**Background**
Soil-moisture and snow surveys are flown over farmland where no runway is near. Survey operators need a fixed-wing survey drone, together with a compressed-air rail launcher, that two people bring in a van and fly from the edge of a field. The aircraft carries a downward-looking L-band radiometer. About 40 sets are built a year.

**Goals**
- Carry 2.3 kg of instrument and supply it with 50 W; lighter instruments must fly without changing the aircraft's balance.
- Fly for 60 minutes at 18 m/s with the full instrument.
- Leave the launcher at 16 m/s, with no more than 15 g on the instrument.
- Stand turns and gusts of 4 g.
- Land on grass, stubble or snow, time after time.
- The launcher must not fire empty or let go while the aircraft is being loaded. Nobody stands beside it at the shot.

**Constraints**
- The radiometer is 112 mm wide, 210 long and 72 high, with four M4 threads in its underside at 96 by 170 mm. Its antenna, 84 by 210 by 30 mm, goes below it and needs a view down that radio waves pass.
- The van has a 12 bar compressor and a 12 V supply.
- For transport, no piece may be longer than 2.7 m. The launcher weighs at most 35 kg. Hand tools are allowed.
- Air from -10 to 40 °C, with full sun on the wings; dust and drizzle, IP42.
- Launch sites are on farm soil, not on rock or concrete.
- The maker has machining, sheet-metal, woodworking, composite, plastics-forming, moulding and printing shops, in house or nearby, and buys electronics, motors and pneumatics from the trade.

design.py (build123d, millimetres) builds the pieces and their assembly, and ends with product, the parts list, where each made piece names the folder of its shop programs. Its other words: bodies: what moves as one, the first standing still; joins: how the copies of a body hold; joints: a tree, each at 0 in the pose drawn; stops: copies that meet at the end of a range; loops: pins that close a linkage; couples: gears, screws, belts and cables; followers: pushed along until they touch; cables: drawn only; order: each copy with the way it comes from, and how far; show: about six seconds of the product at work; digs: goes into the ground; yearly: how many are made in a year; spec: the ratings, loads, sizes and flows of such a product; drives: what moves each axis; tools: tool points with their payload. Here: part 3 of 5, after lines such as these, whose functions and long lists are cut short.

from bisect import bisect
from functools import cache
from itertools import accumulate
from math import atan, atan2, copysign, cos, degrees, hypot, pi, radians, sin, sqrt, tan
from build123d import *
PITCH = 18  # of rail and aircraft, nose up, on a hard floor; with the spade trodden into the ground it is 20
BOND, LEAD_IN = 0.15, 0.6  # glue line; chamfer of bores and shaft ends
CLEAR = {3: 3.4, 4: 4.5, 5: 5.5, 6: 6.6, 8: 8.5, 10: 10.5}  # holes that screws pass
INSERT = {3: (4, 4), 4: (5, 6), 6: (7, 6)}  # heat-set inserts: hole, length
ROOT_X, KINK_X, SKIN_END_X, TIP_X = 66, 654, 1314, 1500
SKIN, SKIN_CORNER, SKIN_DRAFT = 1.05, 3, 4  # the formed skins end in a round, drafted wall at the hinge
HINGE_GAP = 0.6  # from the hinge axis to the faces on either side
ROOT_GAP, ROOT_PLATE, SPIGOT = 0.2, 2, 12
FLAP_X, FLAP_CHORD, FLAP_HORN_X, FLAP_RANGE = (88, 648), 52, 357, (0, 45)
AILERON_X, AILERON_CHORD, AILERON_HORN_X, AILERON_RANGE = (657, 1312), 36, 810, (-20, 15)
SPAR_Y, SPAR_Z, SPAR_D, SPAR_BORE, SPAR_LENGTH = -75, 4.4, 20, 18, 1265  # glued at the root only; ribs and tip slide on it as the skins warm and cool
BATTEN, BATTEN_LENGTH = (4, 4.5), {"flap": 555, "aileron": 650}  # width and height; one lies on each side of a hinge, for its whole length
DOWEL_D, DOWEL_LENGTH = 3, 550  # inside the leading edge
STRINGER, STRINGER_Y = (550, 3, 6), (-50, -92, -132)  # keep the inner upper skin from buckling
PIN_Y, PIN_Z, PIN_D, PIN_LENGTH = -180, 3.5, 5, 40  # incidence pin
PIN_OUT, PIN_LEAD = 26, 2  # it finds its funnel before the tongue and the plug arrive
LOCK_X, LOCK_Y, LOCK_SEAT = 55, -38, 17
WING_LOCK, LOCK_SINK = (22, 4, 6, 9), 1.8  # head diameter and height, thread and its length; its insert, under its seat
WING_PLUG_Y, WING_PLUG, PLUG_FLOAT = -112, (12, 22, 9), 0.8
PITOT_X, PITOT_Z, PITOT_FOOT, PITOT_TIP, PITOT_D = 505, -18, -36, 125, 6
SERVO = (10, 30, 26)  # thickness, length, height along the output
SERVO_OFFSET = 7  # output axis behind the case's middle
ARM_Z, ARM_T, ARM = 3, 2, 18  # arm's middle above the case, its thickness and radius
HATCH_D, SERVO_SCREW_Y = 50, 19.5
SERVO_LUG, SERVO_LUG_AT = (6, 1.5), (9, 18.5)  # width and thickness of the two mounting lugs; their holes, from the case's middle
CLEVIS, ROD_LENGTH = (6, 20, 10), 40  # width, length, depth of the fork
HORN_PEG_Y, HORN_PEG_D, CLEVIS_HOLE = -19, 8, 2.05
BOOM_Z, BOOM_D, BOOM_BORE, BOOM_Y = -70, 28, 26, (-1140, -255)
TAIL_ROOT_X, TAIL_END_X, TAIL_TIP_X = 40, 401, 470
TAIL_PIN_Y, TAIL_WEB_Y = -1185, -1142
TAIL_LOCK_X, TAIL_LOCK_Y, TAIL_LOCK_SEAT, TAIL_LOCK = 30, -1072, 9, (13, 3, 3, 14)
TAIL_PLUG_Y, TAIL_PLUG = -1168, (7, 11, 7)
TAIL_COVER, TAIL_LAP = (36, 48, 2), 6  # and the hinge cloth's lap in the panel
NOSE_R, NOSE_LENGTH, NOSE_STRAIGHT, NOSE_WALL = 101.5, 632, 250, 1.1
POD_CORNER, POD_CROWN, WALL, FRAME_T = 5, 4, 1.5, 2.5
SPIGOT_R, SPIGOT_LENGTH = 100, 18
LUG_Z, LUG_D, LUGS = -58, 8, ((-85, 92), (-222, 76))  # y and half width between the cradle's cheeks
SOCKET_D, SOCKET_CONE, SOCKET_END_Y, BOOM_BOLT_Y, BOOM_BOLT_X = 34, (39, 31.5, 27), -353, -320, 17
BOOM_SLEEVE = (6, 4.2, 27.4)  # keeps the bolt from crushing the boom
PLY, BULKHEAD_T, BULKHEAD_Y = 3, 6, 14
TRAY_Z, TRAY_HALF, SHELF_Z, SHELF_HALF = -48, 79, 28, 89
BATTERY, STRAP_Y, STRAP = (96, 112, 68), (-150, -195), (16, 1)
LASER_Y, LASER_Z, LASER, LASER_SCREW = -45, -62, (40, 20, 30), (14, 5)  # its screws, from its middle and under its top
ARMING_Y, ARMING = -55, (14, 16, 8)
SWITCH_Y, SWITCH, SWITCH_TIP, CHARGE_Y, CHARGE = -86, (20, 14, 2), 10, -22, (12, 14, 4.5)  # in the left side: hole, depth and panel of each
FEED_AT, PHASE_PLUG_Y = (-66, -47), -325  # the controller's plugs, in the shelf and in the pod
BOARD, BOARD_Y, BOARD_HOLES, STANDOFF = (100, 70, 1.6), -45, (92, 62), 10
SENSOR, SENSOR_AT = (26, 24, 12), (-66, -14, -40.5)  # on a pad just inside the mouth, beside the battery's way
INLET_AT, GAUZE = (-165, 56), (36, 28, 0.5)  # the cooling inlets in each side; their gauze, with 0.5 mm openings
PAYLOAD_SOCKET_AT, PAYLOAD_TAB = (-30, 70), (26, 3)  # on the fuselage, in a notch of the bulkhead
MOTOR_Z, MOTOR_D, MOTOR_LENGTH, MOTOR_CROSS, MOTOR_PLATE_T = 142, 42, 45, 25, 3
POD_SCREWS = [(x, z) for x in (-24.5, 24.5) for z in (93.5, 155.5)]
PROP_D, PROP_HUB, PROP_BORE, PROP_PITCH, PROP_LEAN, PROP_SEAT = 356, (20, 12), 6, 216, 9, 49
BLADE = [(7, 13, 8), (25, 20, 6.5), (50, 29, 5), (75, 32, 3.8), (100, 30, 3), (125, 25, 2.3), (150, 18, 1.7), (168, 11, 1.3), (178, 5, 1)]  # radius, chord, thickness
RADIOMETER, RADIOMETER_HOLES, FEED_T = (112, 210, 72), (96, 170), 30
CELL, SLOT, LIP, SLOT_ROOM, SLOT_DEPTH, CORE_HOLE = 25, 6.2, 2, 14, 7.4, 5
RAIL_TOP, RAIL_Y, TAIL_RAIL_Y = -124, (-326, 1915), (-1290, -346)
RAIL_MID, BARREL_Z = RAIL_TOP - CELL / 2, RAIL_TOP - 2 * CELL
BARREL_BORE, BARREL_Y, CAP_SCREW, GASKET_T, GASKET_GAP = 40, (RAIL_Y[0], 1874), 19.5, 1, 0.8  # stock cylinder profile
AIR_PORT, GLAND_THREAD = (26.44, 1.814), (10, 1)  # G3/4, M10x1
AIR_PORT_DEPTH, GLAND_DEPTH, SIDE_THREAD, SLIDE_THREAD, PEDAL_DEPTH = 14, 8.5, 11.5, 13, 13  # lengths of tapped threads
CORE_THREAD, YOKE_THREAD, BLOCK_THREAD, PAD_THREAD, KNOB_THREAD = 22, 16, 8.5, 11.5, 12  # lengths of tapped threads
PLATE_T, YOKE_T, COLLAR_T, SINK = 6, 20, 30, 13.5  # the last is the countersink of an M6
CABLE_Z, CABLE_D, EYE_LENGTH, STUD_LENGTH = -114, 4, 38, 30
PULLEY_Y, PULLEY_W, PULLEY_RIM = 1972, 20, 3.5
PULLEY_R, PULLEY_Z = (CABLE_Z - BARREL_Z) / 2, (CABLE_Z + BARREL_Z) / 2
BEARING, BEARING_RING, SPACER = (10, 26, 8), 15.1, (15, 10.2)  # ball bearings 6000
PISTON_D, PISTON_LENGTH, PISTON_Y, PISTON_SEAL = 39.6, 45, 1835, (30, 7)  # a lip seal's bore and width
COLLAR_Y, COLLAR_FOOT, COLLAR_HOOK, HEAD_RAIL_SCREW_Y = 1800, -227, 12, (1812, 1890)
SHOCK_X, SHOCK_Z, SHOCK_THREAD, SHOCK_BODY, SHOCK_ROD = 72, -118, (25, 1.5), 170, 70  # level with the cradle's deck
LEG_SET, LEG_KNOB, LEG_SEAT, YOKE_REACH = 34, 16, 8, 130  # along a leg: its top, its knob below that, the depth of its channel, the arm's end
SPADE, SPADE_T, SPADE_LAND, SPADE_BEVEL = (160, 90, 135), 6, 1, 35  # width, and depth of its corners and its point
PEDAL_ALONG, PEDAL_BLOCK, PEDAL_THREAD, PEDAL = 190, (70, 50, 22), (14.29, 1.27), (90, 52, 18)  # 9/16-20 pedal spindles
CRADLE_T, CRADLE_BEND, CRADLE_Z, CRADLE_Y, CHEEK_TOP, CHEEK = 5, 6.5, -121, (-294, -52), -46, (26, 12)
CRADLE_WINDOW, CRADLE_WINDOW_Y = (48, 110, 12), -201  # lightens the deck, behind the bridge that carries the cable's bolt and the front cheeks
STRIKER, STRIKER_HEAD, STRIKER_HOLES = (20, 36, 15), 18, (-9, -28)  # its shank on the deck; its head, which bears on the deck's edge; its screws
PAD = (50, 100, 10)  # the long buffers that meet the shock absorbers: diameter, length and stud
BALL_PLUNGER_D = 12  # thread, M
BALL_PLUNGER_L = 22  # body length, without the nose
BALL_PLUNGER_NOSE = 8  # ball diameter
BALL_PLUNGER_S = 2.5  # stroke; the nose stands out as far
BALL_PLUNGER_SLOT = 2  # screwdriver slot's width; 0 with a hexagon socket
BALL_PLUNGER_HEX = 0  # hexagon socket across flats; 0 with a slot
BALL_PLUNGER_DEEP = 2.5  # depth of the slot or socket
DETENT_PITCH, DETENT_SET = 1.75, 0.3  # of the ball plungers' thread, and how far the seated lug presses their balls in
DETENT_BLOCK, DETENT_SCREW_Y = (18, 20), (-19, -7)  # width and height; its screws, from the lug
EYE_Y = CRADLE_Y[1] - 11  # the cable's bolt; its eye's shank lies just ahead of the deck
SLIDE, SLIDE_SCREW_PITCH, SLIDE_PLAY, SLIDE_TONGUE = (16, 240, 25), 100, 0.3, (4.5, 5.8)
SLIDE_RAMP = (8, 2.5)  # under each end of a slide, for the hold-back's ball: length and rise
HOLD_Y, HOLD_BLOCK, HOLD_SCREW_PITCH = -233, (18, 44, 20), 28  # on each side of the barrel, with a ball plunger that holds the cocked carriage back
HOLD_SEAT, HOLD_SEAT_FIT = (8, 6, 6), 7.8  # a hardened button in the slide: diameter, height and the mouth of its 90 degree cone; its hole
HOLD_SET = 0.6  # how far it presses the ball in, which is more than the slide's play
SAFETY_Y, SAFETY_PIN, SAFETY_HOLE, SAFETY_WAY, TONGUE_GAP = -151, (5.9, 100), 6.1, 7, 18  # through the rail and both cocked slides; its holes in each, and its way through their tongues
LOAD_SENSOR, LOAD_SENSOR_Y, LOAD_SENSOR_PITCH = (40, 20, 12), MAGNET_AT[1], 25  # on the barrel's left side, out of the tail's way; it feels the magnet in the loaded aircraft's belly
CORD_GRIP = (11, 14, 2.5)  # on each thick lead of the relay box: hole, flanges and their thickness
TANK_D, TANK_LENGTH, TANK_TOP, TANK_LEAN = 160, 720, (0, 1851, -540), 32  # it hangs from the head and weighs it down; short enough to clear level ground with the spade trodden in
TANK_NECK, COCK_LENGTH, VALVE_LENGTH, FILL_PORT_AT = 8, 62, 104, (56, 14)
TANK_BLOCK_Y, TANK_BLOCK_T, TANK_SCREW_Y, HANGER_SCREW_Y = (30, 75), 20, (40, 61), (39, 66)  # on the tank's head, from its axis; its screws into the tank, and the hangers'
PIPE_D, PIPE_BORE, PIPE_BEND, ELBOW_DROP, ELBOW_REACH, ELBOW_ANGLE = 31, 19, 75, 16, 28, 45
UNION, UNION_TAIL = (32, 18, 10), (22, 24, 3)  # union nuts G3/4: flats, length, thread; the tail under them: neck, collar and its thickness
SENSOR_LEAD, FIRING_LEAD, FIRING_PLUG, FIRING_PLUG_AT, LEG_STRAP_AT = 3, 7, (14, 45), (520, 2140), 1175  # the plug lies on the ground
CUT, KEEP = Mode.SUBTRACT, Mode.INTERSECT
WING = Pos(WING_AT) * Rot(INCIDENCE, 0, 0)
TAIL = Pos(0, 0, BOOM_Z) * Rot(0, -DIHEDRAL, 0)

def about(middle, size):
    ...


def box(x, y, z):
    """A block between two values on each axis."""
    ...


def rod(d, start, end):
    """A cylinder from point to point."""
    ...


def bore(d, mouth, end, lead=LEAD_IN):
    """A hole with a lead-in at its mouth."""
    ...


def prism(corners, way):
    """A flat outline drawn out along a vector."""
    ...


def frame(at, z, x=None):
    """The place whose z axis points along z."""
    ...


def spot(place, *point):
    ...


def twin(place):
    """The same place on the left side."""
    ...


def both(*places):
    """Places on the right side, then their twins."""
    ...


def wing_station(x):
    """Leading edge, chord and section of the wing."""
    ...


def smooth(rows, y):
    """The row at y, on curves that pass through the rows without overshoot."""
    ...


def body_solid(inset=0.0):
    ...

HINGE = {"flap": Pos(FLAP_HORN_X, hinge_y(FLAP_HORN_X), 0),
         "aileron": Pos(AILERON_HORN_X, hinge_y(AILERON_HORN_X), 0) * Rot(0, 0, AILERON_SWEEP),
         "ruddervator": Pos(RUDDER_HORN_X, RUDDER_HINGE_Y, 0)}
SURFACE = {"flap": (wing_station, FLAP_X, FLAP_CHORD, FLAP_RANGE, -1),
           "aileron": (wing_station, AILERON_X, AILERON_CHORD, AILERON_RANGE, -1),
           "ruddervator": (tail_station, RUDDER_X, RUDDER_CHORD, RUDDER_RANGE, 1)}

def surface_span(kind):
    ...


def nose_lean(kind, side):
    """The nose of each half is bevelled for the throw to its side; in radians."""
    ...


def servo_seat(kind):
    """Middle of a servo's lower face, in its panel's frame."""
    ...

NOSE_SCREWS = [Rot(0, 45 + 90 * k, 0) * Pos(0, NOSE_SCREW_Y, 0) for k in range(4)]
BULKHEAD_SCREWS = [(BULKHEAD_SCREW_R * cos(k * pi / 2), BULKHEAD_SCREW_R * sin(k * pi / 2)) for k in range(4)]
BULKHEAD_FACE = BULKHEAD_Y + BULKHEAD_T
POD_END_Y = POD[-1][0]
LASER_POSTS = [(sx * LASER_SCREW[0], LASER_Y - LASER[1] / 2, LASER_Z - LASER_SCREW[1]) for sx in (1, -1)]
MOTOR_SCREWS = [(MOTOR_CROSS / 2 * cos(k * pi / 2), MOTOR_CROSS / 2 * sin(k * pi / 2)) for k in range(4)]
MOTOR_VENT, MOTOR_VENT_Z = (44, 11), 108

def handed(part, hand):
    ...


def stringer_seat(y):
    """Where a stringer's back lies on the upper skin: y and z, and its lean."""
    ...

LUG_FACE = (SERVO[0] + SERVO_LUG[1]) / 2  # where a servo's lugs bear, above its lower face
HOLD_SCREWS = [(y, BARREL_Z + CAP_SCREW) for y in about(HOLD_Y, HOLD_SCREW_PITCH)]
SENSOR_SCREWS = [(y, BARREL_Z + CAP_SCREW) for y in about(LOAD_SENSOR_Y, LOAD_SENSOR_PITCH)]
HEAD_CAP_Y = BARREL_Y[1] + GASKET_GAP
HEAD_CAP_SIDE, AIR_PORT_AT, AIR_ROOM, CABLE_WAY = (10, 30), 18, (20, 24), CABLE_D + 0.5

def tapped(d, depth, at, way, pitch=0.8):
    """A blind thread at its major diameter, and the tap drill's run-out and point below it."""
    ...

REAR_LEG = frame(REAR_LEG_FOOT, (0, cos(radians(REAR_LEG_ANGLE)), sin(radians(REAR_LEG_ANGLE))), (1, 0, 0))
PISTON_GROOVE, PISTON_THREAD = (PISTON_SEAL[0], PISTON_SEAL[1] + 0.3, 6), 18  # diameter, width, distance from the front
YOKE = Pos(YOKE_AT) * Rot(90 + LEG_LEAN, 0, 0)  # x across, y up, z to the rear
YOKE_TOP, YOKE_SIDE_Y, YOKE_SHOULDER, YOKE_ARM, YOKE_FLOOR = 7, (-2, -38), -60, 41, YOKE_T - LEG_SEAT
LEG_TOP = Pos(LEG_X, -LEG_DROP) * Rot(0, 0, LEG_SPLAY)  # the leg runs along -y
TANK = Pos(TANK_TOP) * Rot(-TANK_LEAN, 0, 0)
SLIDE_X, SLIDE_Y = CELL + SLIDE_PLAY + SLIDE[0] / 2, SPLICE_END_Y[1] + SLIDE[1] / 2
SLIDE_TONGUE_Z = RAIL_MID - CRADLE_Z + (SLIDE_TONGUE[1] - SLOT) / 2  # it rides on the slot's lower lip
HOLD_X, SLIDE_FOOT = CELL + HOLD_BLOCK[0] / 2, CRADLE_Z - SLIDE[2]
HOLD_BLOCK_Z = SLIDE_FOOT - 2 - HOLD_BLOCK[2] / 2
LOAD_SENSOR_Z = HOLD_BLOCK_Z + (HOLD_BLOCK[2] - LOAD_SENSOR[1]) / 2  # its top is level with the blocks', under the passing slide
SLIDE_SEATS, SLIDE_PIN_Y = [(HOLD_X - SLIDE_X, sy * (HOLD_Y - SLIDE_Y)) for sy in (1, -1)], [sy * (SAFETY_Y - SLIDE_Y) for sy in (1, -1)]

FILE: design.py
def make_slide():
    """Origin in the middle of its top; the tongue points to -x."""
    wide, long, high = SLIDE
    r, deep = HOLD_SEAT_FIT / 2, HOLD_SEAT[1]
    with BuildPart() as slide:
        Box(wide, long, high, align=(Align.CENTER, Align.CENTER, Align.MAX))
        add(box((-wide / 2 - SLIDE_TONGUE[0], -wide / 2), about(0, long), about(SLIDE_TONGUE_Z, SLIDE_TONGUE[1])))
        add([prism([(-wide / 2, sy * (long / 2 - y), z - high) for y, z in ((0, 0), (SLIDE_RAMP[0], 0), (0, SLIDE_RAMP[1]))], (wide, 0, 0)) for sy in (1, -1)], mode=CUT)
        add([solid for k in (-1, 0, 1) for solid in tapped(5, SLIDE_THREAD, (0, k * SLIDE_SCREW_PITCH, 0), (0, 0, -1))], mode=CUT)
        add([box((-wide, -wide / 2), about(y, TONGUE_GAP), (-high, 0)) for y in SLIDE_PIN_Y], mode=CUT)
        add([rod(SAFETY_WAY, (-wide, y, RAIL_MID - CRADLE_Z), (wide, y, RAIL_MID - CRADLE_Z)) for y in SLIDE_PIN_Y], mode=CUT)
        with Locations(*[(x, y, deep - high) for x, y in SLIDE_SEATS]):
            Cylinder(r, deep, align=(Align.CENTER, Align.CENTER, Align.MAX), mode=CUT)
            Cone(r, 0, r / tan(radians(59)), align=(Align.CENTER, Align.CENTER, Align.MIN), mode=CUT)
    return slide.part


def make_hold_back_block():
    """On the barrel's side; it holds a ball plunger under the cocked slide."""
    wide, _, high = HOLD_BLOCK
    with BuildPart() as block:
        Box(*HOLD_BLOCK)
        add([rod(BALL_PLUNGER_D, (0, 0, -high), (0, 0, high)),
             *(rod(CLEAR[5], (-wide, y - HOLD_Y, z - HOLD_BLOCK_Z), (wide, y - HOLD_Y, z - HOLD_BLOCK_Z)) for y, z in HOLD_SCREWS)], mode=CUT)
    return block.part


LUG_SLOT = LUG_D + 0.4
STRIKER_Y = LUGS[0][0] + CHEEK[1]  # the deck's front edge, beside the front cheeks
STRIKER_SCREWS = [(sx * SHOCK_X, STRIKER_Y + y) for sx in (1, -1) for y in STRIKER_HOLES]
CRADLE_SCREWS = [(sx * SLIDE_X, SLIDE_Y + k * SLIDE_SCREW_PITCH) for sx in (1, -1) for k in (-1, 0, 1)]
PAD_Z = SHOCK_Z - CRADLE_Z - CRADLE_T
DETENT_DROP = (LUG_D + BALL_PLUNGER_NOSE) / 2 - BALL_PLUNGER_S + 2 * DETENT_SET  # the ball's centre, below the lug's
DETENT_Y = sqrt(((LUG_D + BALL_PLUNGER_NOSE) / 2) ** 2 - DETENT_DROP**2)  # and ahead of it
DETENT_X, DETENT_Z = LUGS[0][1] + CRADLE_T + DETENT_BLOCK[0] / 2, LUG_Z - 6 - DETENT_BLOCK[1] / 2
DETENT_ENDS = (-CHEEK[0], 16)

def make_striker():
    """Origin on the top of the deck's front edge, which takes the buffer's 3.9 kN."""
    wide, long, high = STRIKER
    with BuildPart() as striker:
        add(box(about(0, wide), (-long, STRIKER_HEAD), (-high, high)))
        add(box(about(0, wide), (-long, 0), (-high, 0)), mode=CUT)
        add([rod(5, (0, y, 0), (0, y, high)) for y in STRIKER_HOLES], mode=CUT)
        add(tapped(8, PAD_THREAD, (0, STRIKER_HEAD, PAD_Z), (0, -1, 0), 1.25), mode=CUT)
    return striker.part


def make_detent_block():
    """Holds a ball plunger under the end of the front lug."""
    wide, high = DETENT_BLOCK
    with BuildPart() as block:
        add(box(about(0, wide), DETENT_ENDS, about(0, high)))
        add([rod(BALL_PLUNGER_D, (0, DETENT_Y, -high), (0, DETENT_Y, high)), *(rod(5, (-wide, y, 0), (wide, y, 0)) for y in DETENT_SCREW_Y)], mode=CUT)
    return block.part


def cradle_deck():
    """Right half of the flat part, from the rear to the front."""
    (front_y, front_x), (rear_y, rear_x) = ((y, half - CRADLE_BEND) for y, half in LUGS)
    spine = SLIDE_X + SLIDE[0] / 2 + 3
    return [(spine, CRADLE_Y[0]), (spine, rear_y - CHEEK[0] - 16), (rear_x - 9, rear_y - CHEEK[0]), (rear_x, rear_y - CHEEK[0]), (rear_x, rear_y + CHEEK[1]), (rear_x - 9, rear_y + CHEEK[1]),
            (spine, rear_y + CHEEK[1] + 16), (spine, front_y - CHEEK[0] - 30), (front_x - 9, front_y - CHEEK[0]), (front_x, front_y - CHEEK[0]), (front_x, front_y + CHEEK[1]),
            (spine + 8, STRIKER_Y), (spine, STRIKER_Y + 8), (spine, CRADLE_Y[1])]


def flange(height):
    """Section of a flange that rises to height from a deck that ends at x = 0."""
    with BuildSketch() as section:
        with Locations((0, CRADLE_T + CRADLE_BEND)):
            Circle(CRADLE_T + CRADLE_BEND)
            Circle(CRADLE_BEND, mode=CUT)
            Rectangle(20, 20, align=(Align.MIN, Align.MAX), mode=KEEP)
        with Locations((CRADLE_BEND, CRADLE_T + CRADLE_BEND)):
            Rectangle(CRADLE_T, height - CRADLE_T - CRADLE_BEND, align=Align.MIN)
    return section.face()


def lug_slot(y):
    """(y, z) of the middle of a slot's round end, in which the lug lies under its weight."""
    play = (LUG_SLOT - LUG_D) / 2
    return y + play * sin(radians(PITCH)), LUG_Z - CRADLE_Z + play * cos(radians(PITCH))


def lug_slot_face():
    """Origin in the slot's round end; x runs forward to its flared mouth."""
    mouth, r = CHEEK[1] + 1, LUG_SLOT / 2
    with BuildSketch() as slot:
        Circle(r)
        Polygon((0, -r), (mouth - 4, -r), (mouth, -r - 1.5), (mouth, r + 1.5), (mouth - 4, r), (0, r), align=None)
    return slot.face()


def make_cradle():
    """Origin under the deck. Its slots open forward, so the aircraft flies on when the carriage stops."""
    right = cradle_deck()
    cheek, slot = flange(CHEEK_TOP - CRADLE_Z), lug_slot_face()
    with BuildPart() as cradle:
        with BuildSketch():
            Polygon(*right, *((-x, y) for x, y in right[::-1]), align=None)
            with Locations(*CRADLE_SCREWS, *STRIKER_SCREWS):
                Circle(CLEAR[5] / 2, mode=CUT)
            with Locations((0, CRADLE_WINDOW_Y)):
                RectangleRounded(*CRADLE_WINDOW, mode=CUT)
        extrude(amount=CRADLE_T)
        add(bore(CLEAR[6], (0, EYE_Y, 0), (0, EYE_Y, CRADLE_T), (SINK - CLEAR[6]) / 2), mode=CUT)
        for y, half in LUGS:
            post = Solid.extrude(Pos(half - CRADLE_BEND, y - CHEEK[0]) * Rot(90, 0, 0) * cheek, (0, sum(CHEEK), 0))
            post -= Solid.extrude(Pos(half - 1, *lug_slot(y)) * Plane.YZ.location * slot, (CRADLE_T + 2, 0, 0))
            add([post, post.mirror(Plane.YZ)])
        add([rod(CLEAR[5], (-DETENT_X, LUGS[0][0] + y, DETENT_Z - CRADLE_Z), (DETENT_X, LUGS[0][0] + y, DETENT_Z - CRADLE_Z)) for y in DETENT_SCREW_Y], mode=CUT)
    return cradle.part


# ---------------------------------------------------------------- bought parts

BOTTOM = (Align.CENTER, Align.CENTER, Align.MIN)
TOP = (Align.CENTER, Align.CENTER, Align.MAX)
CAP_HEADS = {5: (8.5, 5, 4), 10: (16, 10, 8)}  # ISO 4762: head diameter, height, key
BUTTON_HEADS = {3: (5.7, 1.65, 2), 4: (7.6, 2.2, 2.5), 5: (9.5, 2.75, 3), 6: (10.5, 3.3, 4), 8: (14, 4.4, 5)}  # ISO 7380


def hexagon(flats, start, end):
    return Solid.extrude(Face(Wire.make_polygon([Vector(flats / sqrt(3), 0, start).rotate(Axis.Z, 60 * k) for k in range(6)])), (0, 0, end - start))


def make_cap_screw(d, length):
    across, high, key = CAP_HEADS[d]
    with BuildPart() as screw:
        Cylinder(across / 2, high, align=BOTTOM)
        Cylinder(d / 2, length, align=TOP)
        add(hexagon(key, 0.45 * high, high), mode=CUT)
    return screw.part


def make_button_screw(d, length):
    across, high, key = BUTTON_HEADS[d]
    with BuildPart() as screw:
        with BuildSketch(Plane.XZ):
            with BuildLine():
                Polyline((0.21 * across, high), (0, high), (0, -length), (d / 2, -length), (d / 2, 0), (across / 2, 0), (across / 2, 0.15 * high))
                RadiusArc((across / 2, 0.15 * high), (0.21 * across, high), -0.6 * across)
            make_face()
        revolve(axis=Axis.Z)
        add(hexagon(key, 0.35 * high, high), mode=CUT)
    return screw.part


def make_sunk_screw(length):
    """ISO 10642 M6."""
    with BuildPart() as screw:
        with BuildSketch(Plane.XZ):
            Polygon((0, 0), (0, -length), (3, -length), (3, -3.72), (6.72, 0), align=None)
        revolve(axis=Axis.Z)
        add(hexagon(4, -2.5, 0), mode=CUT)
    return screw.part


def make_tapping_screw():
    with BuildPart() as screw:
        with BuildSketch(Plane.XZ):
            Polygon((0, -6.5), (0.2, -6.5), (1.1, -4.7), (1.1, 0), (2.1, 0), (2.1, 1.05), (1.4, 1.8), (0, 1.8), align=None)
        revolve(axis=Axis.Z)
        add([box((-1, 1), (-0.25, 0.25), (0.8, 2)), box((-0.25, 0.25), (-1, 1), (0.8, 2))], mode=CUT)
    return screw.part


def make_tube(d, inside, length):
    with BuildPart() as tube:
        Cylinder(d / 2, length, align=BOTTOM)
        chamfer(tube.edges().filter_by(GeomType.CIRCLE), LEAD_IN / 2)
        if inside:
            Cylinder(inside / 2, length, align=BOTTOM, mode=CUT)
    return tube.part


def make_boom():
    with BuildPart() as boom:
        add(make_tube(BOOM_D, BOOM_BORE, BOOM_Y[1] - BOOM_Y[0]))
        add(rod(BOOM_SLEEVE[0] + 0.1, (-BOOM_D, 0, BOOM_BOLT_Y - BOOM_Y[0]), (BOOM_D, 0, BOOM_BOLT_Y - BOOM_Y[0])), mode=CUT)
    return boom.part


def make_insert(d):
    with BuildPart() as insert:
        Cylinder(INSERT[d][0] / 2, INSERT[d][1], align=TOP)
        Hole(d / 2)
    return insert.part


def make_pin(d, length):
    with BuildPart() as pin:
        Cylinder(d / 2, length, align=BOTTOM)
        chamfer(pin.edges().filter_by(GeomType.CIRCLE), d / 10)
    return pin.part


def make_push_rod():
    with BuildPart() as push_rod:
        Cylinder(1.5, ROD_LENGTH, align=TOP)
    return push_rod.part


def make_hex_nut(d, flats, high, collar=0):
    with BuildPart() as nut:
        add(hexagon(flats, 0, high))
        if collar:
            Cylinder(0.45 * flats, high + collar, align=BOTTOM)
        Hole(d / 2)
    return nut.part


def make_standoff():
    flats = 5.5
    with BuildPart() as standoff:
        Cylinder(0.59 * flats, STANDOFF, align=BOTTOM)
        chamfer(standoff.edges().filter_by(GeomType.CIRCLE), 0.08 * flats)
        with BuildSketch():
            RegularPolygon(flats / 2, 6, major_radius=False, rotation=30)
        extrude(amount=STANDOFF, mode=KEEP)
        Hole(1.5)
    return standoff.part


def make_slot_nut():
    """z = 0 on the lips' underside; the slot runs along x."""
    with BuildPart() as nut:
        with BuildSketch(Plane.YZ):
            Polygon((-5.5, 0), (-5.5, -2.6), (-4, -4), (4, -4), (5.5, -2.6), (5.5, 0), (2.9, 0), (2.9, 1), (-2.9, 1), (-2.9, 0), align=None)
        extrude(amount=6, both=True)
        Hole(2.5)
    return nut.part


def make_knob(d, length):
    """Its head is four threads across."""
    with BuildPart() as knob:
        Cylinder(d, 4, align=BOTTOM)
        with BuildSketch(Plane.XY.offset(4)):
            Circle(2 * d)
            with PolarLocations(2 * d + 1, 8):
                Circle(2.2, mode=CUT)
        extrude(amount=8)
        Cylinder(d / 2, length, align=TOP)
    return knob.part


def make_unit(size):
    """A cased module that stands on z = 0."""
    with BuildPart() as unit:
        with BuildSketch():
            RectangleRounded(*size[:2], 2.5)
        extrude(amount=size[2])
        chamfer(unit.edges().group_by(Axis.Z)[-1], 0.8)
    return unit.part


def make_servo_case():
    thick, length, height = SERVO
    with BuildPart() as case:
        add(box(about(0, thick), about(SERVO_OFFSET, length), (-height, 0)))
        chamfer(case.edges().filter_by(Axis.Z), 0.5)
        Hole(2.6, 4)
        with BuildSketch(Plane.YZ):
            with Locations((SERVO_OFFSET, SERVO_LUG_AT[0] - height / 2)):
                SlotCenterToCenter(2 * SERVO_LUG_AT[1], SERVO_LUG[0])
                Rectangle(length - 2, SERVO_LUG[0], mode=CUT)
                with GridLocations(2 * SERVO_LUG_AT[1], 0, 2, 1):
                    Circle(1.2, mode=CUT)
        extrude(amount=SERVO_LUG[1] / 2, both=True)
    return case.part


def make_servo_output():
    with BuildPart() as output:
        add([rod(5, (0, 0, -3.8), (0, 0, 1)), rod(7, (0, 0, 0.4), (0, 0, ARM_Z))])
        with BuildSketch(Plane.XY.offset(ARM_Z - ARM_T / 2)):
            with Locations((0, ARM / 2)):
                SlotCenterToCenter(ARM, 6, rotation=90)
            with Locations((0, ARM)):
                Circle(CLEVIS_HOLE / 2, mode=CUT)
        extrude(amount=ARM_T)
    return output.part


def make_clevis():
    wide, length, fork = CLEVIS
    with BuildPart() as clevis:
        with BuildSketch(Plane.YZ):
            with Locations((-fork / 2, 0)):
                SlotCenterToCenter(fork, 5)
        extrude(amount=wide / 2, both=True)
        add(rod(4.8, (0, -fork, 0), (0, -length, 0)))
        add([box(about(0, ARM_T + 0.3), (-fork, 5), (-5, 5)), rod(3, (0, 1 - fork, 0), (0, -length, 0)), rod(1.98, (-5, 0, 0), (5, 0, 0))], mode=CUT)
    return clevis.part


def plug_nose(size, play, inset=1.2, taper=0):
    deep, wide, high = size
    x, y = high / 2 - inset + play, wide / 2 - inset + play
    with BuildPart() as nose:
        with BuildSketch():
            Polygon((-x, -y), (x, -y), (x, y - 1), (x - 1, y), (1 - x, y), (-x, y - 1), align=None)
        extrude(amount=-deep / 2 - play, taper=taper)
    return nose.part


def make_plug(size, blind=False):
    """Its keyed nose points to -z; one that mates blind tapers."""
    deep, wide, high = size
    with BuildPart() as plug:
        Box(high, wide, deep, align=BOTTOM)
        add(plug_nose(size, 0, 1.2 + PLUG_FLOAT, 12) if blind else plug_nose(size, 0))
    return plug.part


def make_socket(size, blind=False):
    (deep, wide, high), gap = size, ROOT_GAP * blind
    with BuildPart() as socket:
        add(box(about(0, high), about(0, wide), (-deep - gap, -gap)))
        add(plug_nose(size, PLUG_FLOAT, 1.2 + PLUG_FLOAT) if blind else plug_nose(size, 0.1), mode=CUT)
    return socket.part


ROCKER_R, SWITCH_TAB = 8, (3.5, 8)  # the two terminals, from the middle, and their length


def make_switch_body():
    """z = 0 on the panel; two sprung wings catch behind it."""
    hole, deep, panel = SWITCH
    r = hole / 2 - 0.1
    with BuildPart() as body:
        Cylinder(r + 1.6, 2, align=BOTTOM)
        fillet(body.edges().sort_by(Axis.Z)[-1], 1)
        Cylinder(r, deep, align=TOP)
        add([prism([(sx * x, -2.5, z) for x, z in ((r - 1, -panel), (r + 0.7, -panel), (r - 0.4, 2 - deep), (r - 1, 2 - deep))], (0, 5, 0)) for sx in (1, -1)])
        add([box((-2.4, 2.4), about(sy * SWITCH_TAB[0], 0.8), (-deep - SWITCH_TAB[1], -deep)) for sy in (1, -1)])
        Sphere(ROCKER_R + 0.05, mode=CUT)
    return body.part


def make_switch_rocker():
    with BuildPart() as rocker:
        Sphere(ROCKER_R)
        add(Rot(SWITCH_TIP, 0, 0) * box((-10, 10), (-10, 10), (-4, 3)), mode=KEEP)
    return rocker.part


def make_charge_socket():
    d, deep, _ = CHARGE
    with BuildPart() as socket:
        Cylinder(d / 2 + 1, 2, align=BOTTOM)
        Cylinder(d / 2, deep, align=TOP)
        add(rod(6.3, (0, 0, 2), (0, 0, -8)), mode=CUT)
        add(rod(2.5, (0, 0, 1), (0, 0, -8)))
    return socket.part


def make_thumb_screw():
    """DIN 464 M4 x 12."""
    with BuildPart() as screw:
        add([rod(4, (0, 0, -12), (0, 0, 0)), rod(8, (0, 0, 0), (0, 0, 6)), rod(16, (0, 0, 6), (0, 0, 9.5))])
    return screw.part


def make_current_sensor():
    """The battery's plug goes into its top."""
    with BuildPart() as sensor:
        add(make_unit(SENSOR))
        add(Pos(0, 0, SENSOR[2]) * plug_nose(ARMING, 0.1), mode=CUT)
    return sensor.part


def make_vent_grommet():
    long, high = MOTOR_VENT
    with BuildPart() as grommet:
        for over, z, thick in ((3, -1.2, 1.2), (0, 0, MOTOR_PLATE_T), (3, MOTOR_PLATE_T, 1.2)):
            with BuildSketch(Plane.XY.offset(z)):
                SlotOverall(long + over, high + over)
                SlotOverall(long - 3, high - 3, mode=CUT)
            extrude(amount=thick)
    return grommet.part


def make_inlet_gauze(hand):
    """Lies on the fuselage's inner face, behind the cooling inlets."""
    long, high, thick = GAUZE
    with BuildPart() as gauze:
        add(box((40, NOSE_R), about(INLET_AT[0], long), about(INLET_AT[1], high)))
        add(body_solid(WALL + BOND), mode=KEEP)
        add(body_solid(WALL + BOND + thick), mode=CUT)
    return handed(gauze.part, hand)


def make_outlet_gauze(long, high, *leads):
    """Closed round the motor's leads, which are drawn through before their plug is put on."""
    with BuildPart() as gauze:
        with BuildSketch():
            SlotOverall(long, high)
            for x in leads:
                with Locations((x, 0)):
                    Circle(1.8, mode=CUT)
        extrude(amount=GAUZE[2])
    return gauze.part


def make_arming_key():
    deep, wide, high = ARMING
    with BuildPart() as key:
        add([box(about(0, high), about(0, wide), (0, 9)), plug_nose(ARMING, 0)])
        add(Solid.make_torus(6, 1.8, Plane((0, 0, 10), z_dir=(1, 0, 0))))
    return key.part


def make_payload_socket():
    """GX16: flange on z = 0."""
    with BuildPart() as socket:
        Cylinder(9.5, 2, align=BOTTOM)
        add([rod(16, (0, 0, -10), (0, 0, 7))])
        add(rod(12.2, (0, 0, 1), (0, 0, 7)), mode=CUT)
    return socket.part


def make_payload_plug():
    with BuildPart() as plug:
        with BuildSketch(Plane.XZ):
            Polygon((0, 1), (6, 1), (6, 7), (8, 7), (8, 2.5), (9.3, 2.5), (9.3, 11), (7.5, 11), (7.5, 24), (4.5, 32), (0, 32), align=None)
        revolve(axis=Axis.Z)
    return plug.part


def make_strap():
    wide, thick = STRAP
    with BuildPart() as strap:
        with BuildSketch(Plane.XZ):
            with Locations((0, (BATTERY[2] + PLY) / 2)):
                RectangleRounded(BATTERY[0] + 2 * thick, BATTERY[2] + PLY + 2 * thick, thick)
                Rectangle(BATTERY[0], BATTERY[2] + PLY, mode=CUT)
        extrude(amount=wide / 2, both=True)
    return strap.part


def make_laser():
    wide, long, high = LASER
    with BuildPart() as laser:
        Box(wide, long, high - 10, align=TOP)
        add([rod(17, (x, 0, -10), (x, 0, -high)) for x in (-9.5, 9.5)])
        add([rod(CLEAR[3], (x, -long, z - LASER_Z), (x, long, z - LASER_Z)) for x, _, z in LASER_POSTS], mode=CUT)
        add([rod(14, (x, 0, 2 - high), (x, 0, -high)) for x in (-9.5, 9.5)], mode=CUT)
    return laser.part


def make_radiometer():
    with BuildPart() as radiometer:
        add(make_unit(RADIOMETER))
        with GridLocations(*RADIOMETER_HOLES, 2, 2):
            Cylinder(2, 9, align=BOTTOM, mode=CUT)
    return radiometer.part


def make_pitot():
    with BuildPart() as pitot:
        Cylinder(PITOT_D / 2, PITOT_TIP - PITOT_FOOT, align=BOTTOM)
        fillet(pitot.edges().group_by(Axis.Z)[-1], 1.8)
        add(rod(1.6, (0, 0, 20), (0, 0, PITOT_TIP + 40)), mode=CUT)
    return pitot.part


MOTOR_BASE = 12


def make_motor_base():
    with BuildPart() as base:
        Cylinder(MOTOR_D / 2, MOTOR_BASE, align=BOTTOM)
        Cylinder(8, MOTOR_LENGTH - 5, align=BOTTOM)
        with PolarLocations(MOTOR_D / 2 - 4.5, 4, 45):
            Cylinder(3, MOTOR_BASE, align=BOTTOM, mode=CUT)
        with Locations(*MOTOR_SCREWS):
            Cylinder(1.5, 7, align=BOTTOM, mode=CUT)
        Hole(PROP_BORE / 2 + 0.05)
    return base.part


def make_motor_windings():
    with BuildPart() as windings:
        with BuildSketch(Plane.XY.offset(MOTOR_BASE + 1)):
            Circle(17.5)
            Circle(8, mode=CUT)
            with PolarLocations(15, 12):
                Rectangle(8, 1.4, mode=CUT)
        extrude(amount=MOTOR_LENGTH - MOTOR_BASE - 6)
    return windings.part


def make_motor_bell():
    with BuildPart() as bell:
        with BuildSketch(Plane.XZ):
            Polygon((0, 1), (PROP_BORE / 2, 1), (PROP_BORE / 2, MOTOR_LENGTH - 4.8), (18, MOTOR_LENGTH - 4.8), (18, MOTOR_BASE + 0.6), (MOTOR_D / 2, MOTOR_BASE + 0.6),
                    (MOTOR_D / 2, MOTOR_LENGTH - 4), (MOTOR_D / 2 - 3, MOTOR_LENGTH - 1.5), (9, MOTOR_LENGTH), (9, PROP_SEAT), (PROP_BORE / 2, PROP_SEAT),
                    (PROP_BORE / 2, PROP_SEAT + PROP_HUB[1] + 10), (0, PROP_SEAT + PROP_HUB[1] + 10), align=None)
        revolve(axis=Axis.Z)
        with Locations((0, 0, MOTOR_LENGTH - 3)):
            with PolarLocations(13.5, 6):
                Cylinder(3.6, 8, mode=CUT)
    return bell.part


def make_propeller():
    rows = [(-radius, radius, *sizes) for radius, *sizes in BLADE]

    def blade_section(_, radius, chord, thick):
        twist = min(degrees(atan(PROP_PITCH / (2 * pi * radius))), 42) * min(radius / 25, 1)
        return Pos(0, radius, PROP_HUB[1] / 2) * Rot(0, twist, 0) * Wire([Edge.make_spline(
            [(-chord / 2 * cos(k * pi / 6), 0, thick / 2 * sin(k * pi / 6)) for k in range(12)], periodic=True, parameters=list(range(13)))])

    with BuildPart() as propeller:
        Cylinder(PROP_HUB[0] / 2, PROP_HUB[1], align=BOTTOM)
        blade = Solid.make_loft([blade_section(*smooth(rows, -BLADE[0][0] - k * (PROP_D / 2 - BLADE[0][0]) / 12)) for k in range(13)])
        add([blade, blade.rotate(Axis.Z, 180)])
        Hole(PROP_BORE / 2 + 0.05)
    return propeller.part


def make_spinner_nut():
    with BuildPart() as nut:
        with BuildSketch(Plane.XZ):
            with BuildLine():
                Polyline((0, 24), (0, 12), (3, 12), (3, 0), (8.5, 0), (8.5, 4))
                RadiusArc((8.5, 4), (2, 24), -60)
                Line((2, 24), (0, 24))
            make_face()
        revolve(axis=Axis.Z)
        add(rod(3, (-9, 0, 16), (9, 0, 16)), mode=CUT)
    return nut.part


def make_bearing_ring(outer):
    inside, outside, wide = BEARING
    return make_tube(outside, BEARING_RING + 0.2, wide) if outer else make_tube(BEARING_RING, inside, wide)


def make_o_ring(inside, cord):
    with BuildPart() as ring:
        Torus((inside + cord) / 2, cord / 2)
    return ring.part


def make_piston_seal():
    """A U-cup whose lips face +z; the outer one is drawn into the bore."""
    inside, wide = PISTON_SEAL
    a, b = inside / 2, BARREL_BORE / 2
    with BuildPart() as seal:
        with BuildSketch(Plane.XZ):
            Polygon((a, 0), (b - 0.4, 0), (b - 0.4, 2.5), (b + 0.4, wide - 1), (b - 0.8, wide), ((a + b) / 2, 3), (a + 1, wide), (a - 0.2, wide - 1), (a, 2.5), align=None)
        revolve(axis=Axis.Z)
    return seal.part


def make_breather():
    with BuildPart() as breather:
        Cylinder(AIR_PORT[0] / 2, AIR_PORT_DEPTH, align=TOP)
        add([hexagon(19, -8, 0), rod(20, (0, 0, -9), (0, 0, -AIR_PORT_DEPTH))], mode=CUT)
        with Locations((0, 0), *PolarLocations(6.2, 6).locations):
            Hole(2.7)
    return breather.part


def make_striker_pad():
    d, high, stud = PAD
    with BuildPart() as pad:
        Cylinder(d / 2, high, align=BOTTOM)
        fillet(pad.edges().sort_by(Axis.Z)[-1], 6)
        Cylinder(4, stud, align=TOP)
    return pad.part


def make_hold_back_seat():
    d, high, mouth = HOLD_SEAT
    with BuildPart() as seat:
        Cylinder(d / 2, high, align=BOTTOM)
        chamfer(seat.edges().sort_by(Axis.Z)[-1], LEAD_IN / 2)
        Cone(mouth / 2, 0, mouth / 2, align=BOTTOM, mode=CUT)
    return seat.part


def make_cord_grip():
    """Origin on the wall's outer face."""
    neck, flange, thick = CORD_GRIP
    with BuildPart() as grip:
        add([rod(d, (0, 0, low), (0, 0, high)) for d, low, high in ((flange, -WALL - thick, -WALL), (neck, -WALL, 0), (flange, 0, thick))])
        Hole(FIRING_LEAD / 2)
    return grip.part


def make_load_sensor():
    with BuildPart() as sensor:
        add(make_unit(LOAD_SENSOR))
        with Locations(*[(y - LOAD_SENSOR_Y, z - LOAD_SENSOR_Z) for y, z in SENSOR_SCREWS]):
            Hole(CLEAR[5] / 2)
    return sensor.part


def make_ball_plunger_body():
    r = BALL_PLUNGER_NOSE / 2
    lip = 0.12 * r
    mouth = sqrt(r * r - max(0, r - BALL_PLUNGER_S - lip) ** 2) + 0.02
    with BuildPart() as body:
        with Locations((0, 0, -BALL_PLUNGER_L / 2)):
            Cylinder(BALL_PLUNGER_D / 2, BALL_PLUNGER_L)
        chamfer(body.edges().filter_by(GeomType.CIRCLE), 0.08 * BALL_PLUNGER_D)
        with Locations((0, 0, -lip / 2)):
            Cylinder(mouth, lip, mode=Mode.SUBTRACT)  # rolled in, keeps the ball
        with Locations((0, 0, -lip - 0.3 * BALL_PLUNGER_L)):
            Cylinder(r + 0.05, 0.6 * BALL_PLUNGER_L, mode=Mode.SUBTRACT)  # room for the spring
        if BALL_PLUNGER_SLOT:
            with Locations((0, 0, BALL_PLUNGER_DEEP / 2 - BALL_PLUNGER_L)):
                Box(2 * BALL_PLUNGER_D, BALL_PLUNGER_SLOT, BALL_PLUNGER_DEEP, mode=Mode.SUBTRACT)
        else:
            with BuildSketch(Plane.XY.offset(-BALL_PLUNGER_L)):
                RegularPolygon(BALL_PLUNGER_HEX / 2, 6, major_radius=False)
            extrude(amount=BALL_PLUNGER_DEEP, mode=Mode.SUBTRACT)
    return body.part


def make_ball_plunger_ball():
    with BuildPart() as ball:
        with Locations((0, 0, BALL_PLUNGER_S - BALL_PLUNGER_NOSE / 2)):
            Sphere(BALL_PLUNGER_NOSE / 2)
    return ball.part


def make_safety_pin():
    d, length = SAFETY_PIN
    with BuildPart() as pin:
        Cylinder(d / 2, length, align=TOP)
        chamfer(pin.edges().sort_by(Axis.Z)[0], 1)
        Cylinder(5, 24, align=BOTTOM)
        add(Solid.make_torus(11, 1.2, Plane((0, 0, 31), z_dir=(1, 0, 0))))
    return pin.part


def make_cable_stud():
    with BuildPart() as stud:
        Cylinder(4, PISTON_THREAD, align=TOP)
        add([hexagon(11, 0, 5), rod(7, (0, 0, 5), (0, 0, STUD_LENGTH))])
    return stud.part


def make_cable_eye():
    with BuildPart() as eye:
        Cylinder(7, 4, align=BOTTOM)
        add([box((-2.5, 2.5), (0, 13), (0, 4)), rod(7, (0, 12, 2), (0, EYE_LENGTH, 2))])
        Hole(3.1)
    return eye.part


def make_gland():
    with BuildPart() as gland:
        add([rod(GLAND_THREAD[0], (0, 0, -7), (0, 0, 0)), hexagon(14, 0, 6), rod(12, (0, 0, 6), (0, 0, 12))])
        Hole(CABLE_D / 2 + 0.05)
    return gland.part


SHOCK_OUT, SHOCK_BUTTON = 8, (20, 6)  # of the body, behind the collar; the button on the rod


def make_shock_body():
    """z points to the rear, from the collar's rear face."""
    with BuildPart() as shock:
        add(rod(SHOCK_THREAD[0], (0, 0, SHOCK_OUT - SHOCK_BODY), (0, 0, SHOCK_OUT)))
        chamfer(shock.edges().filter_by(GeomType.CIRCLE), 1.5)
        add(rod(8.1, (0, 0, SHOCK_OUT - SHOCK_ROD - 30), (0, 0, SHOCK_OUT)), mode=CUT)
    return shock.part


def make_shock_rod():
    with BuildPart() as plunger:
        add([rod(8, (0, 0, -20), (0, 0, SHOCK_OUT + SHOCK_ROD)), rod(SHOCK_BUTTON[0], (0, 0, SHOCK_OUT + SHOCK_ROD), (0, 0, SHOCK_OUT + SHOCK_ROD + SHOCK_BUTTON[1]))])
    return plunger.part


ELBOW_CORNER, ELBOW_WAY = Vector(0, 0, -ELBOW_DROP), Vector(0, 1, 0).rotate(Axis.X, -ELBOW_ANGLE)
ELBOW_MOUTH = ELBOW_CORNER + ELBOW_WAY * ELBOW_REACH


def make_elbow():
    """Origin on the port's face; the body hangs to -z and opens forward and down."""
    with BuildPart() as elbow:
        add([rod(AIR_PORT[0], (0, 0, 0), (0, 0, 12)), hexagon(32, -7, 0), rod(28, (0, 0, -7), ELBOW_CORNER), rod(AIR_PORT[0], ELBOW_CORNER, ELBOW_MOUTH)])
        with Locations(ELBOW_CORNER):
            Sphere(15)
            Sphere(11, mode=CUT)
        add([rod(20, (0, 0, 12), ELBOW_CORNER), rod(PIPE_BORE, ELBOW_CORNER, ELBOW_MOUTH)], mode=CUT)
    return elbow.part


FILL_THREAD = (13.16, 1.337)  # G1/4
VALVE_AT, VALVE_MIDDLE = TANK_NECK + COCK_LENGTH, 56  # along the tank's axis; of the diaphragm, above the inlet
AT_ELBOW = Pos(0, HEAD_CAP_Y + AIR_PORT_AT, BARREL_Z - CELL)
PIPE_START, PIPE_TURN = spot(AT_ELBOW, *ELBOW_MOUTH), 90 + TANK_LEAN - ELBOW_ANGLE
PIPE_ENDS = [frame(PIPE_START, ELBOW_WAY, (1, 0, 0)), TANK * Pos(0, 0, VALVE_AT + VALVE_LENGTH)]
PIPE_SPAN, PIPE_TANGENT = spot(PIPE_ENDS[1].inverse(), *PIPE_START), PIPE_BEND * tan(radians(PIPE_TURN / 2))
PIPE_FEEDS = (-PIPE_SPAN.Y / sin(radians(PIPE_TURN)) - PIPE_TANGENT, PIPE_SPAN.Z + PIPE_SPAN.Y / tan(radians(PIPE_TURN)) - PIPE_TANGENT)  # the straights at its two ends
PIPE_LENGTH = sum(PIPE_FEEDS) + PIPE_BEND * radians(PIPE_TURN)
TAIL_LENGTH = UNION[1] - UNION[2] + 2


def union_tail():
    """It seals on z = 0, under a union nut."""
    neck, collar, thick = UNION_TAIL
    return (rod(collar, (0, 0, 0), (0, 0, thick)) + rod(neck, (0, 0, 0), (0, 0, TAIL_LENGTH))) - rod(PIPE_BORE, (0, 0, 0), (0, 0, TAIL_LENGTH))


def make_union_nut():
    """z = 0 on the joint that it draws shut."""
    flats, length, threaded = UNION
    with BuildPart() as nut:
        add(hexagon(flats, -threaded, length - threaded))
        add([rod(AIR_PORT[0], (0, 0, -threaded), (0, 0, UNION_TAIL[2])), rod(UNION_TAIL[0] + 0.3, (0, 0, 0), (0, 0, length))], mode=CUT)
    return nut.part


def make_air_pipe():
    """A hose between two fixed ends: it is bent once, and bears no load. Origin on the elbow's mouth."""
    _, y, z = ELBOW_WAY
    with BuildPart() as pipe:
        with BuildLine(Plane.YZ):
            first = Line(*[(y * along, z * along) for along in (TAIL_LENGTH, PIPE_FEEDS[0])])
            bend = JernArc(first @ 1, (y, z), PIPE_BEND, -PIPE_TURN)
            Line(bend @ 1, bend @ 1 + (bend % 1) * (PIPE_FEEDS[1] - TAIL_LENGTH))
        with BuildSketch(Plane(ELBOW_WAY * TAIL_LENGTH, x_dir=(1, 0, 0), z_dir=ELBOW_WAY)):
            Circle(PIPE_D / 2)
            Circle(PIPE_BORE / 2, mode=CUT)
        sweep()
        add([Pos(-PIPE_START) * end * union_tail() for end in PIPE_ENDS])
    return pipe.part


COCK_BALL, COCK_STEM, COCK_MIDDLE = 28, (8, 32), 31  # the stem's diameter, and the height of its neck


def make_cock_body():
    """Flow along z; the stem points to -x."""
    centre, spout = (0, 0, COCK_MIDDLE), COCK_LENGTH - 13
    with BuildPart() as body:
        add([hexagon(32, 0, 15), rod(33, (0, 0, 15), (0, 0, spout)), rod(AIR_PORT[0], (0, 0, spout), (0, 0, COCK_LENGTH)), rod(15, centre, (-COCK_STEM[1], 0, COCK_MIDDLE))])
        add([rod(PIPE_BORE, (0, 0, 0), (0, 0, COCK_LENGTH)), rod(AIR_PORT[0], (0, 0, 0), (0, 0, AIR_PORT_DEPTH)), rod(COCK_STEM[0] + 0.1, centre, (-50, 0, COCK_MIDDLE))], mode=CUT)
        with Locations(centre):
            Sphere(COCK_BALL / 2 + 0.05, mode=CUT)
    return body.part


def make_cock_handle():
    """Ball, stem and butterfly; it lies along the flow when open."""
    d, neck = COCK_STEM
    with BuildPart() as handle:
        Sphere(COCK_BALL / 2)
        add(rod(d, (0, 0, 0), (-neck - 2, 0, 0)))
        add(rod(PIPE_BORE, (0, 0, -COCK_BALL), (0, 0, COCK_BALL)), mode=CUT)
        with BuildSketch(Plane.YZ.offset(-neck - 0.5)):
            Circle(8)
            SlotOverall(54, 6, rotation=90)
        extrude(amount=-12)
    return handle.part


def make_valve():
    """Flow along z; bonnet and coil point to -y, the exhaust's silencer to +y."""
    middle, spout = VALVE_MIDDLE, VALVE_LENGTH - 13
    with BuildPart() as valve:
        add([union_tail(), rod(46, (0, 0, TAIL_LENGTH), (0, 0, spout)), rod(AIR_PORT[0], (0, 0, spout), (0, 0, VALVE_LENGTH)),
             rod(66, (0, 0, middle), (0, -45, middle)), rod(104, (0, -45, middle), (0, -64, middle)), rod(60, (0, -64, middle), (0, -76, middle)),
             box((-19, 19), (-118, -76), about(middle, 42)), box((-14, 14), (-112, -84), (middle - 50, middle)),
             frame((0, 0, middle + 16), (0, 1, 0)) * hexagon(22, 0, 31), rod(19, (0, 31, middle + 16), (0, 56, middle + 16))])
        add([rod(9, p, p + Vector(0, -4, 0)) for k in range(6) for p in [Vector(43 * cos(k * pi / 3), -64, middle + 43 * sin(k * pi / 3))]])
        add([rod(PIPE_BORE, (0, 0, 0), (0, 0, VALVE_LENGTH)), rod(12, (0, 28, middle + 16), (0, 56, middle + 16))], mode=CUT)
    return valve.part


def make_tank():
    drain = 90 - TANK_LENGTH
    with BuildPart() as tank:
        Cylinder(TANK_D / 2, TANK_LENGTH, align=TOP)
        fillet(tank.edges().filter_by(GeomType.CIRCLE), 10)
        add([rod(20, (0, 0, drain), (TANK_D / 2 + 3, 0, drain)), frame((TANK_D / 2, 0, drain), (1, 0, 0)) * hexagon(14, 0, 11)])
        add([rod(TANK_D - 6, (0, 0, -14), (0, 0, 14 - TANK_LENGTH))], mode=CUT)
        add([rod(34, (0, 0, 0), (0, 0, TANK_NECK)), rod(AIR_PORT[0], (0, 0, 0), (0, 0, TANK_NECK + 12))])
        add([rod(16, (0, y, -1), (0, y, -YOKE_THREAD - 6)) for y in TANK_SCREW_Y])
        add([rod(8, (0, y, 0), (0, y, -YOKE_THREAD - 1)) for y in TANK_SCREW_Y], mode=CUT)
        add([rod(PIPE_BORE, (0, 0, -20), (0, 0, TANK_NECK + 12)), rod(FILL_THREAD[0], (*FILL_PORT_AT, -20), (*FILL_PORT_AT, 1))], mode=CUT)
    return tank.part


def make_fill_valve():
    with BuildPart() as fill:
        add([rod(FILL_THREAD[0], (0, 0, -11), (0, 0, 0)), hexagon(19, 0, 8), rod(15, (0, 0, 8), (0, 0, 70)), box((-12, 12), (-12, 12), (70, 104)),
             rod(16, (0, 0, 104), (0, 0, 165)), hexagon(24, 165, 200), rod(12, (0, 0, 86), (0, 42, 86)), rod(12, (0, 0, 86), (20, 0, 86)), rod(40, (20, 0, 86), (36, 0, 86))])
        add([rod(6, (0, 0, -11), (0, 0, 89)), rod(5, (0, 0, 86), (0, 42, 86))], mode=CUT)
    return fill.part


def make_firing_plug():
    d, length = FIRING_PLUG
    with BuildPart() as plug:
        Cylinder(d / 2, length, align=BOTTOM)
        chamfer(plug.edges().sort_by(Axis.Z)[0], 2.5)
        add(rod(d - 3, (0, 0, length - 10), (0, 0, length)), mode=CUT)
    return plug.part


def make_leg_strap():
    """Round the leg and the supply's lead."""
    wide, thick = STRAP
    with BuildPart() as strap:
        with BuildSketch(Plane.XY.offset(-wide / 2)):
            with Locations((-FIRING_LEAD / 2, 0)):
                RectangleRounded(CELL + FIRING_LEAD + 2 * thick, CELL + 2 * thick, thick)
                Rectangle(CELL + FIRING_LEAD, CELL, mode=CUT)
        extrude(amount=wide)
    return strap.part


def make_pedal():
    """An open stirrup with scalloped edges; its spindle runs along z."""
    long, wide, high = PEDAL
    band, holes = 6, (34, 56, 78)
    with BuildPart() as pedal:
        with BuildSketch(Plane.YZ):
            with Locations(((wide - band) / 2, 12 + long / 2 - wide / 2)):
                SlotOverall(long + wide, wide, rotation=90)
                SlotOverall(long + wide - 2 * band, wide - 2 * band, rotation=90, mode=CUT)
            with Locations((0, 12)):
                Rectangle(3 * wide, 2 * wide, align=(Align.CENTER, Align.MAX), mode=CUT)
        extrude(amount=high / 2, both=True)
        add([rod(7, (0, -wide, z), (0, wide, z)) for z in holes], mode=CUT)
        add([rod(14, (sx * (high / 2 + 4), -wide, z + 11), (sx * (high / 2 + 4), wide, z + 11)) for sx in (1, -1) for z in holes[:2]], mode=CUT)
        add([rod(PEDAL_THREAD[0], (0, 0, -11), (0, 0, 0)), hexagon(16, 0, 9), rod(13, (0, 0, 9), (0, 0, 22))])
    return pedal.part


# ---------------------------------------------------------------- places, in the aircraft's frame

UP, DOWN, FORE, AFT, RIGHT, LEFT = (0, 0, 1), (0, 0, -1), (0, 1, 0), (0, -1, 0), (1, 0, 0), (-1, 0, 0)
X_AXIS, TURNED_OVER, OUTBOARD, FACING_AFT = (1, 0, 0), Rot(0, 180, 0), Rot(0, 90, 0), Rot(90, 0, 0)

FLOOR = (Rot(PITCH, 0, 0) * REAR_LEG * Pos(0, SPADE[2], -SPADE_T)).position.Z
WORLD = Pos(0, 0, -FLOOR) * Rot(PITCH, 0, 0)


def mirrored(*places):
    """Like both(), for a piece that is turned over to serve on the left."""
    return [*places, *(twin(place) * TURNED_OVER for place in places)]


def on_sides(x, holes):
    """Places that face outward from both sides, at (y, z)."""
    return both(*(frame((x, y, z), RIGHT, FORE) for y, z in holes))


def above(places, height):
    return [place * Pos(0, 0, height) for place in places]


KINDS = list(SURFACE)
PANEL = {"flap": WING, "aileron": WING, "ruddervator": TAIL}
AT_HINGE = {kind: PANEL[kind] * HINGE[kind] for kind in KINDS}
AT_SEAT = {kind: PANEL[kind] * servo_seat(kind) for kind in KINDS}
AT_SERVO = {kind: AT_SEAT[kind] * Pos(SERVO[2] / 2, -SERVO_OFFSET, SERVO[0] / 2) * OUTBOARD for kind in KINDS}


def linkage(kind):
    """Arm, rear and front clevis, and rod. Arm and horn are parallel and equally long, so the surface turns as the servo does."""
    hinge, side = AT_HINGE[kind], SURFACE[kind][4]
    axis = (hinge.inverse() * AT_SERVO[kind]).position
    lean = degrees(atan2(axis.Z, axis.Y))
    rear, front = Pos(0, 0, side * ARM), Pos(0, axis.Y, axis.Z + side * ARM)
    return (hinge * frame(axis, RIGHT, (0, side, 0)), hinge * rear * Rot(180 + lean, 0, 0), hinge * front * Rot(lean, 0, 0),
            hinge * rear * Rot(lean - 90, 0, 0) * Pos(0, 0, (hypot(axis.Y, axis.Z) + ROD_LENGTH) / 2))


LINKAGE = {kind: linkage(kind) for kind in KINDS}
CLEVISES = both(*(place for kind in KINDS for place in LINKAGE[kind][1:3]))
COVER_T = {"flap": 1, "aileron": 1, "ruddervator": TAIL_COVER[2]}
COVER_SCREWS = both(*(AT_SEAT[kind] * Pos(0, y, -COVER_T[kind]) * TURNED_OVER for kind in KINDS for y in (-SERVO_SCREW_Y, SERVO_SCREW_Y)))
SERVO_SCREWS = both(*(AT_SEAT[kind] * Pos(SERVO_LUG_AT[0], sy * SERVO_LUG_AT[1], LUG_FACE - SERVO_LUG[1]) * TURNED_OVER for kind in KINDS for sy in (-1, 1)))
STRINGERS = both(*(WING * Pos(sum(FLAP_X) / 2, *at) * Rot(lean, 0, 0) for at, lean in map(stringer_seat, STRINGER_Y)))
WING_LOCKS, TAIL_LOCKS = both(WING * Pos(LOCK_X, LOCK_Y, LOCK_SEAT)), both(TAIL * Pos(TAIL_LOCK_X, TAIL_LOCK_Y, TAIL_LOCK_SEAT))
BATTENS = {kind: both(*(AT_HINGE[kind] * Pos(sum(surface_span(kind)) / 2, sy * (HINGE_GAP + (SKIN + BOND) / cos(lean) + BATTEN[0] / 2), 0)
                        for sy, lean in ((1, radians(SKIN_DRAFT)), (-1, nose_lean(kind, 1))))) for kind in KINDS[:2]}
DOWELS = both(*(WING * frame((a + b) / 2 - Vector(0, SKIN + BOND + DOWEL_D / 2), b - a) for span in (FLAP_X, AILERON_X) for a, b in [[Vector(wing_station(x)[:2]) for x in span]]))
WING_PLUGS = both(WING * Pos(ROOT_X + ROOT_GAP, WING_PLUG_Y, SPAR_Z) * OUTBOARD)
TAIL_PLUGS = both(TAIL * Pos(TAIL_ROOT_X, TAIL_PLUG_Y, 0) * OUTBOARD)
PINS = both(WING * Pos(ROOT_X - PIN_OUT, PIN_Y, PIN_Z) * OUTBOARD, TAIL * Pos(TAIL_ROOT_X + PIN_OUT - PIN_LENGTH, TAIL_PIN_Y, 0) * OUTBOARD)
AT_BULKHEAD = Pos(0, BULKHEAD_FACE, 0) * FACING_AFT
AT_PAYLOAD_SOCKET = frame((PAYLOAD_SOCKET_AT[0], SPIGOT_LENGTH, PAYLOAD_SOCKET_AT[1]), FORE)
AT_MOTOR_PLATE = Pos(0, POD_END_Y, MOTOR_Z) * FACING_AFT
AT_MOTOR = AT_MOTOR_PLATE * Pos(0, 0, MOTOR_PLATE_T)
AT_PROPELLER = AT_MOTOR * Pos(0, 0, PROP_SEAT) * Rot(0, 0, -PROP_LEAN)
AT_ARMING = Pos(-NOSE_R, ARMING_Y, 0) * Rot(0, -90, 0)
AT_SWITCH, AT_CHARGE = (frame((-NOSE_R, y, 0), LEFT, UP) for y in (SWITCH_Y, CHARGE_Y))
AT_FEED, AT_PHASE_PLUG = frame((*FEED_AT, SHELF_Z), DOWN, X_AXIS), frame((0, PHASE_PLUG_Y, MOTOR_VENT_Z), AFT, UP)
SHELF_TOP, TRAY_TOP = SHELF_Z + PLY, TRAY_Z + PLY
STANDOFFS = [Pos(sx * BOARD_HOLES[0] / 2, BOARD_Y + sy * BOARD_HOLES[1] / 2, SHELF_TOP) for sx in (-1, 1) for sy in (-1, 1)]
BOARD_Z = SHELF_TOP + STANDOFF
M3_INSERTS = [*above(NOSE_SCREWS, SPIGOT_R - 0.1), *(frame((x, POD_END_Y, z), AFT) for x, z in POD_SCREWS), *(frame(at, FORE) for at in LASER_POSTS), *above(TAIL_LOCKS, -LOCK_SINK)]
M4_INSERTS = [*(frame((x, BULKHEAD_Y, z), FORE) for x, z in BULKHEAD_SCREWS), frame((-BOOM_BOLT_X, BOOM_BOLT_Y, BOOM_Z), LEFT) * Pos(0, 0, INSERT[4][1])]

AT_BARREL = frame((0, BARREL_Y[0], BARREL_Z), FORE, X_AXIS)
AT_HEAD_CAP = frame((0, HEAD_CAP_Y, BARREL_Z), FORE, X_AXIS)
AT_PISTON = frame((0, PISTON_Y, BARREL_Z), FORE, X_AXIS)
AT_PULLEY = frame((0, PULLEY_Y, PULLEY_Z), RIGHT, FORE)
BEARINGS = above([AT_PULLEY, AT_PULLEY * TURNED_OVER], PULLEY_W / 2 - BEARING[2])
AT_COLLAR = Pos(0, COLLAR_Y, RAIL_TOP) * FACING_AFT
SHOCKS = both(frame((SHOCK_X, COLLAR_Y - COLLAR_T, SHOCK_Z), AFT, X_AXIS))
AT_CRADLE = Pos(0, 0, CRADLE_Z)
AT_PEDAL_BLOCK = REAR_LEG * Pos(0, -CELL / 2, PEDAL_ALONG) * FACING_AFT
PEDALS = both(AT_PEDAL_BLOCK * Pos(PEDAL_BLOCK[0] / 2, 0, PEDAL_BLOCK[2] / 2) * OUTBOARD)
AT_LEG = YOKE * LEG_TOP * Pos(0, -LEG_SET, YOKE_FLOOR + CELL / 2) * FACING_AFT
AT_FIRING_PLUG = WORLD.inverse() * frame((*FIRING_PLUG_AT, FIRING_PLUG[0] / 2), (-0.4, -1, 0))
AT_COCK, AT_VALVE = TANK * Pos(0, 0, TANK_NECK), TANK * Pos(0, 0, VALVE_AT)
AT_SAFETY_PIN = frame((-SLIDE_X - SLIDE[0] / 2, SAFETY_Y, RAIL_MID), LEFT, FORE)
STRIKERS = both(AT_CRADLE * Pos(SHOCK_X, STRIKER_Y, CRADLE_T))
PLUNGERS = both(Pos(DETENT_X, LUGS[0][0] + DETENT_Y, LUG_Z - DETENT_DROP + DETENT_SET + BALL_PLUNGER_NOSE / 2 - BALL_PLUNGER_S))
HOLD_DROP = BALL_PLUNGER_NOSE / sqrt(2) - HOLD_SEAT[2] / 2  # of a seated ball's centre, below the slide
HOLD_PLUNGERS = both(Pos(HOLD_X, HOLD_Y, SLIDE_FOOT - HOLD_DROP + HOLD_SET + BALL_PLUNGER_NOSE / 2 - BALL_PLUNGER_S))
UNDER_BARREL = Pos(0, 0, BARREL_Z - CELL)
STROKE = COLLAR_Y - COLLAR_T - SHOCK_OUT - SHOCK_BUTTON[1] - STRIKER_Y - STRIKER_HEAD - PAD[1]


def in_slots(holes):
    """Places on the side slots of rail and rear leg, x along the slot."""
    return both(*(frame((CELL, y, z), RIGHT, FORE if z == RAIL_MID else Plane(REAR_LEG).z_dir) for y, z in holes))
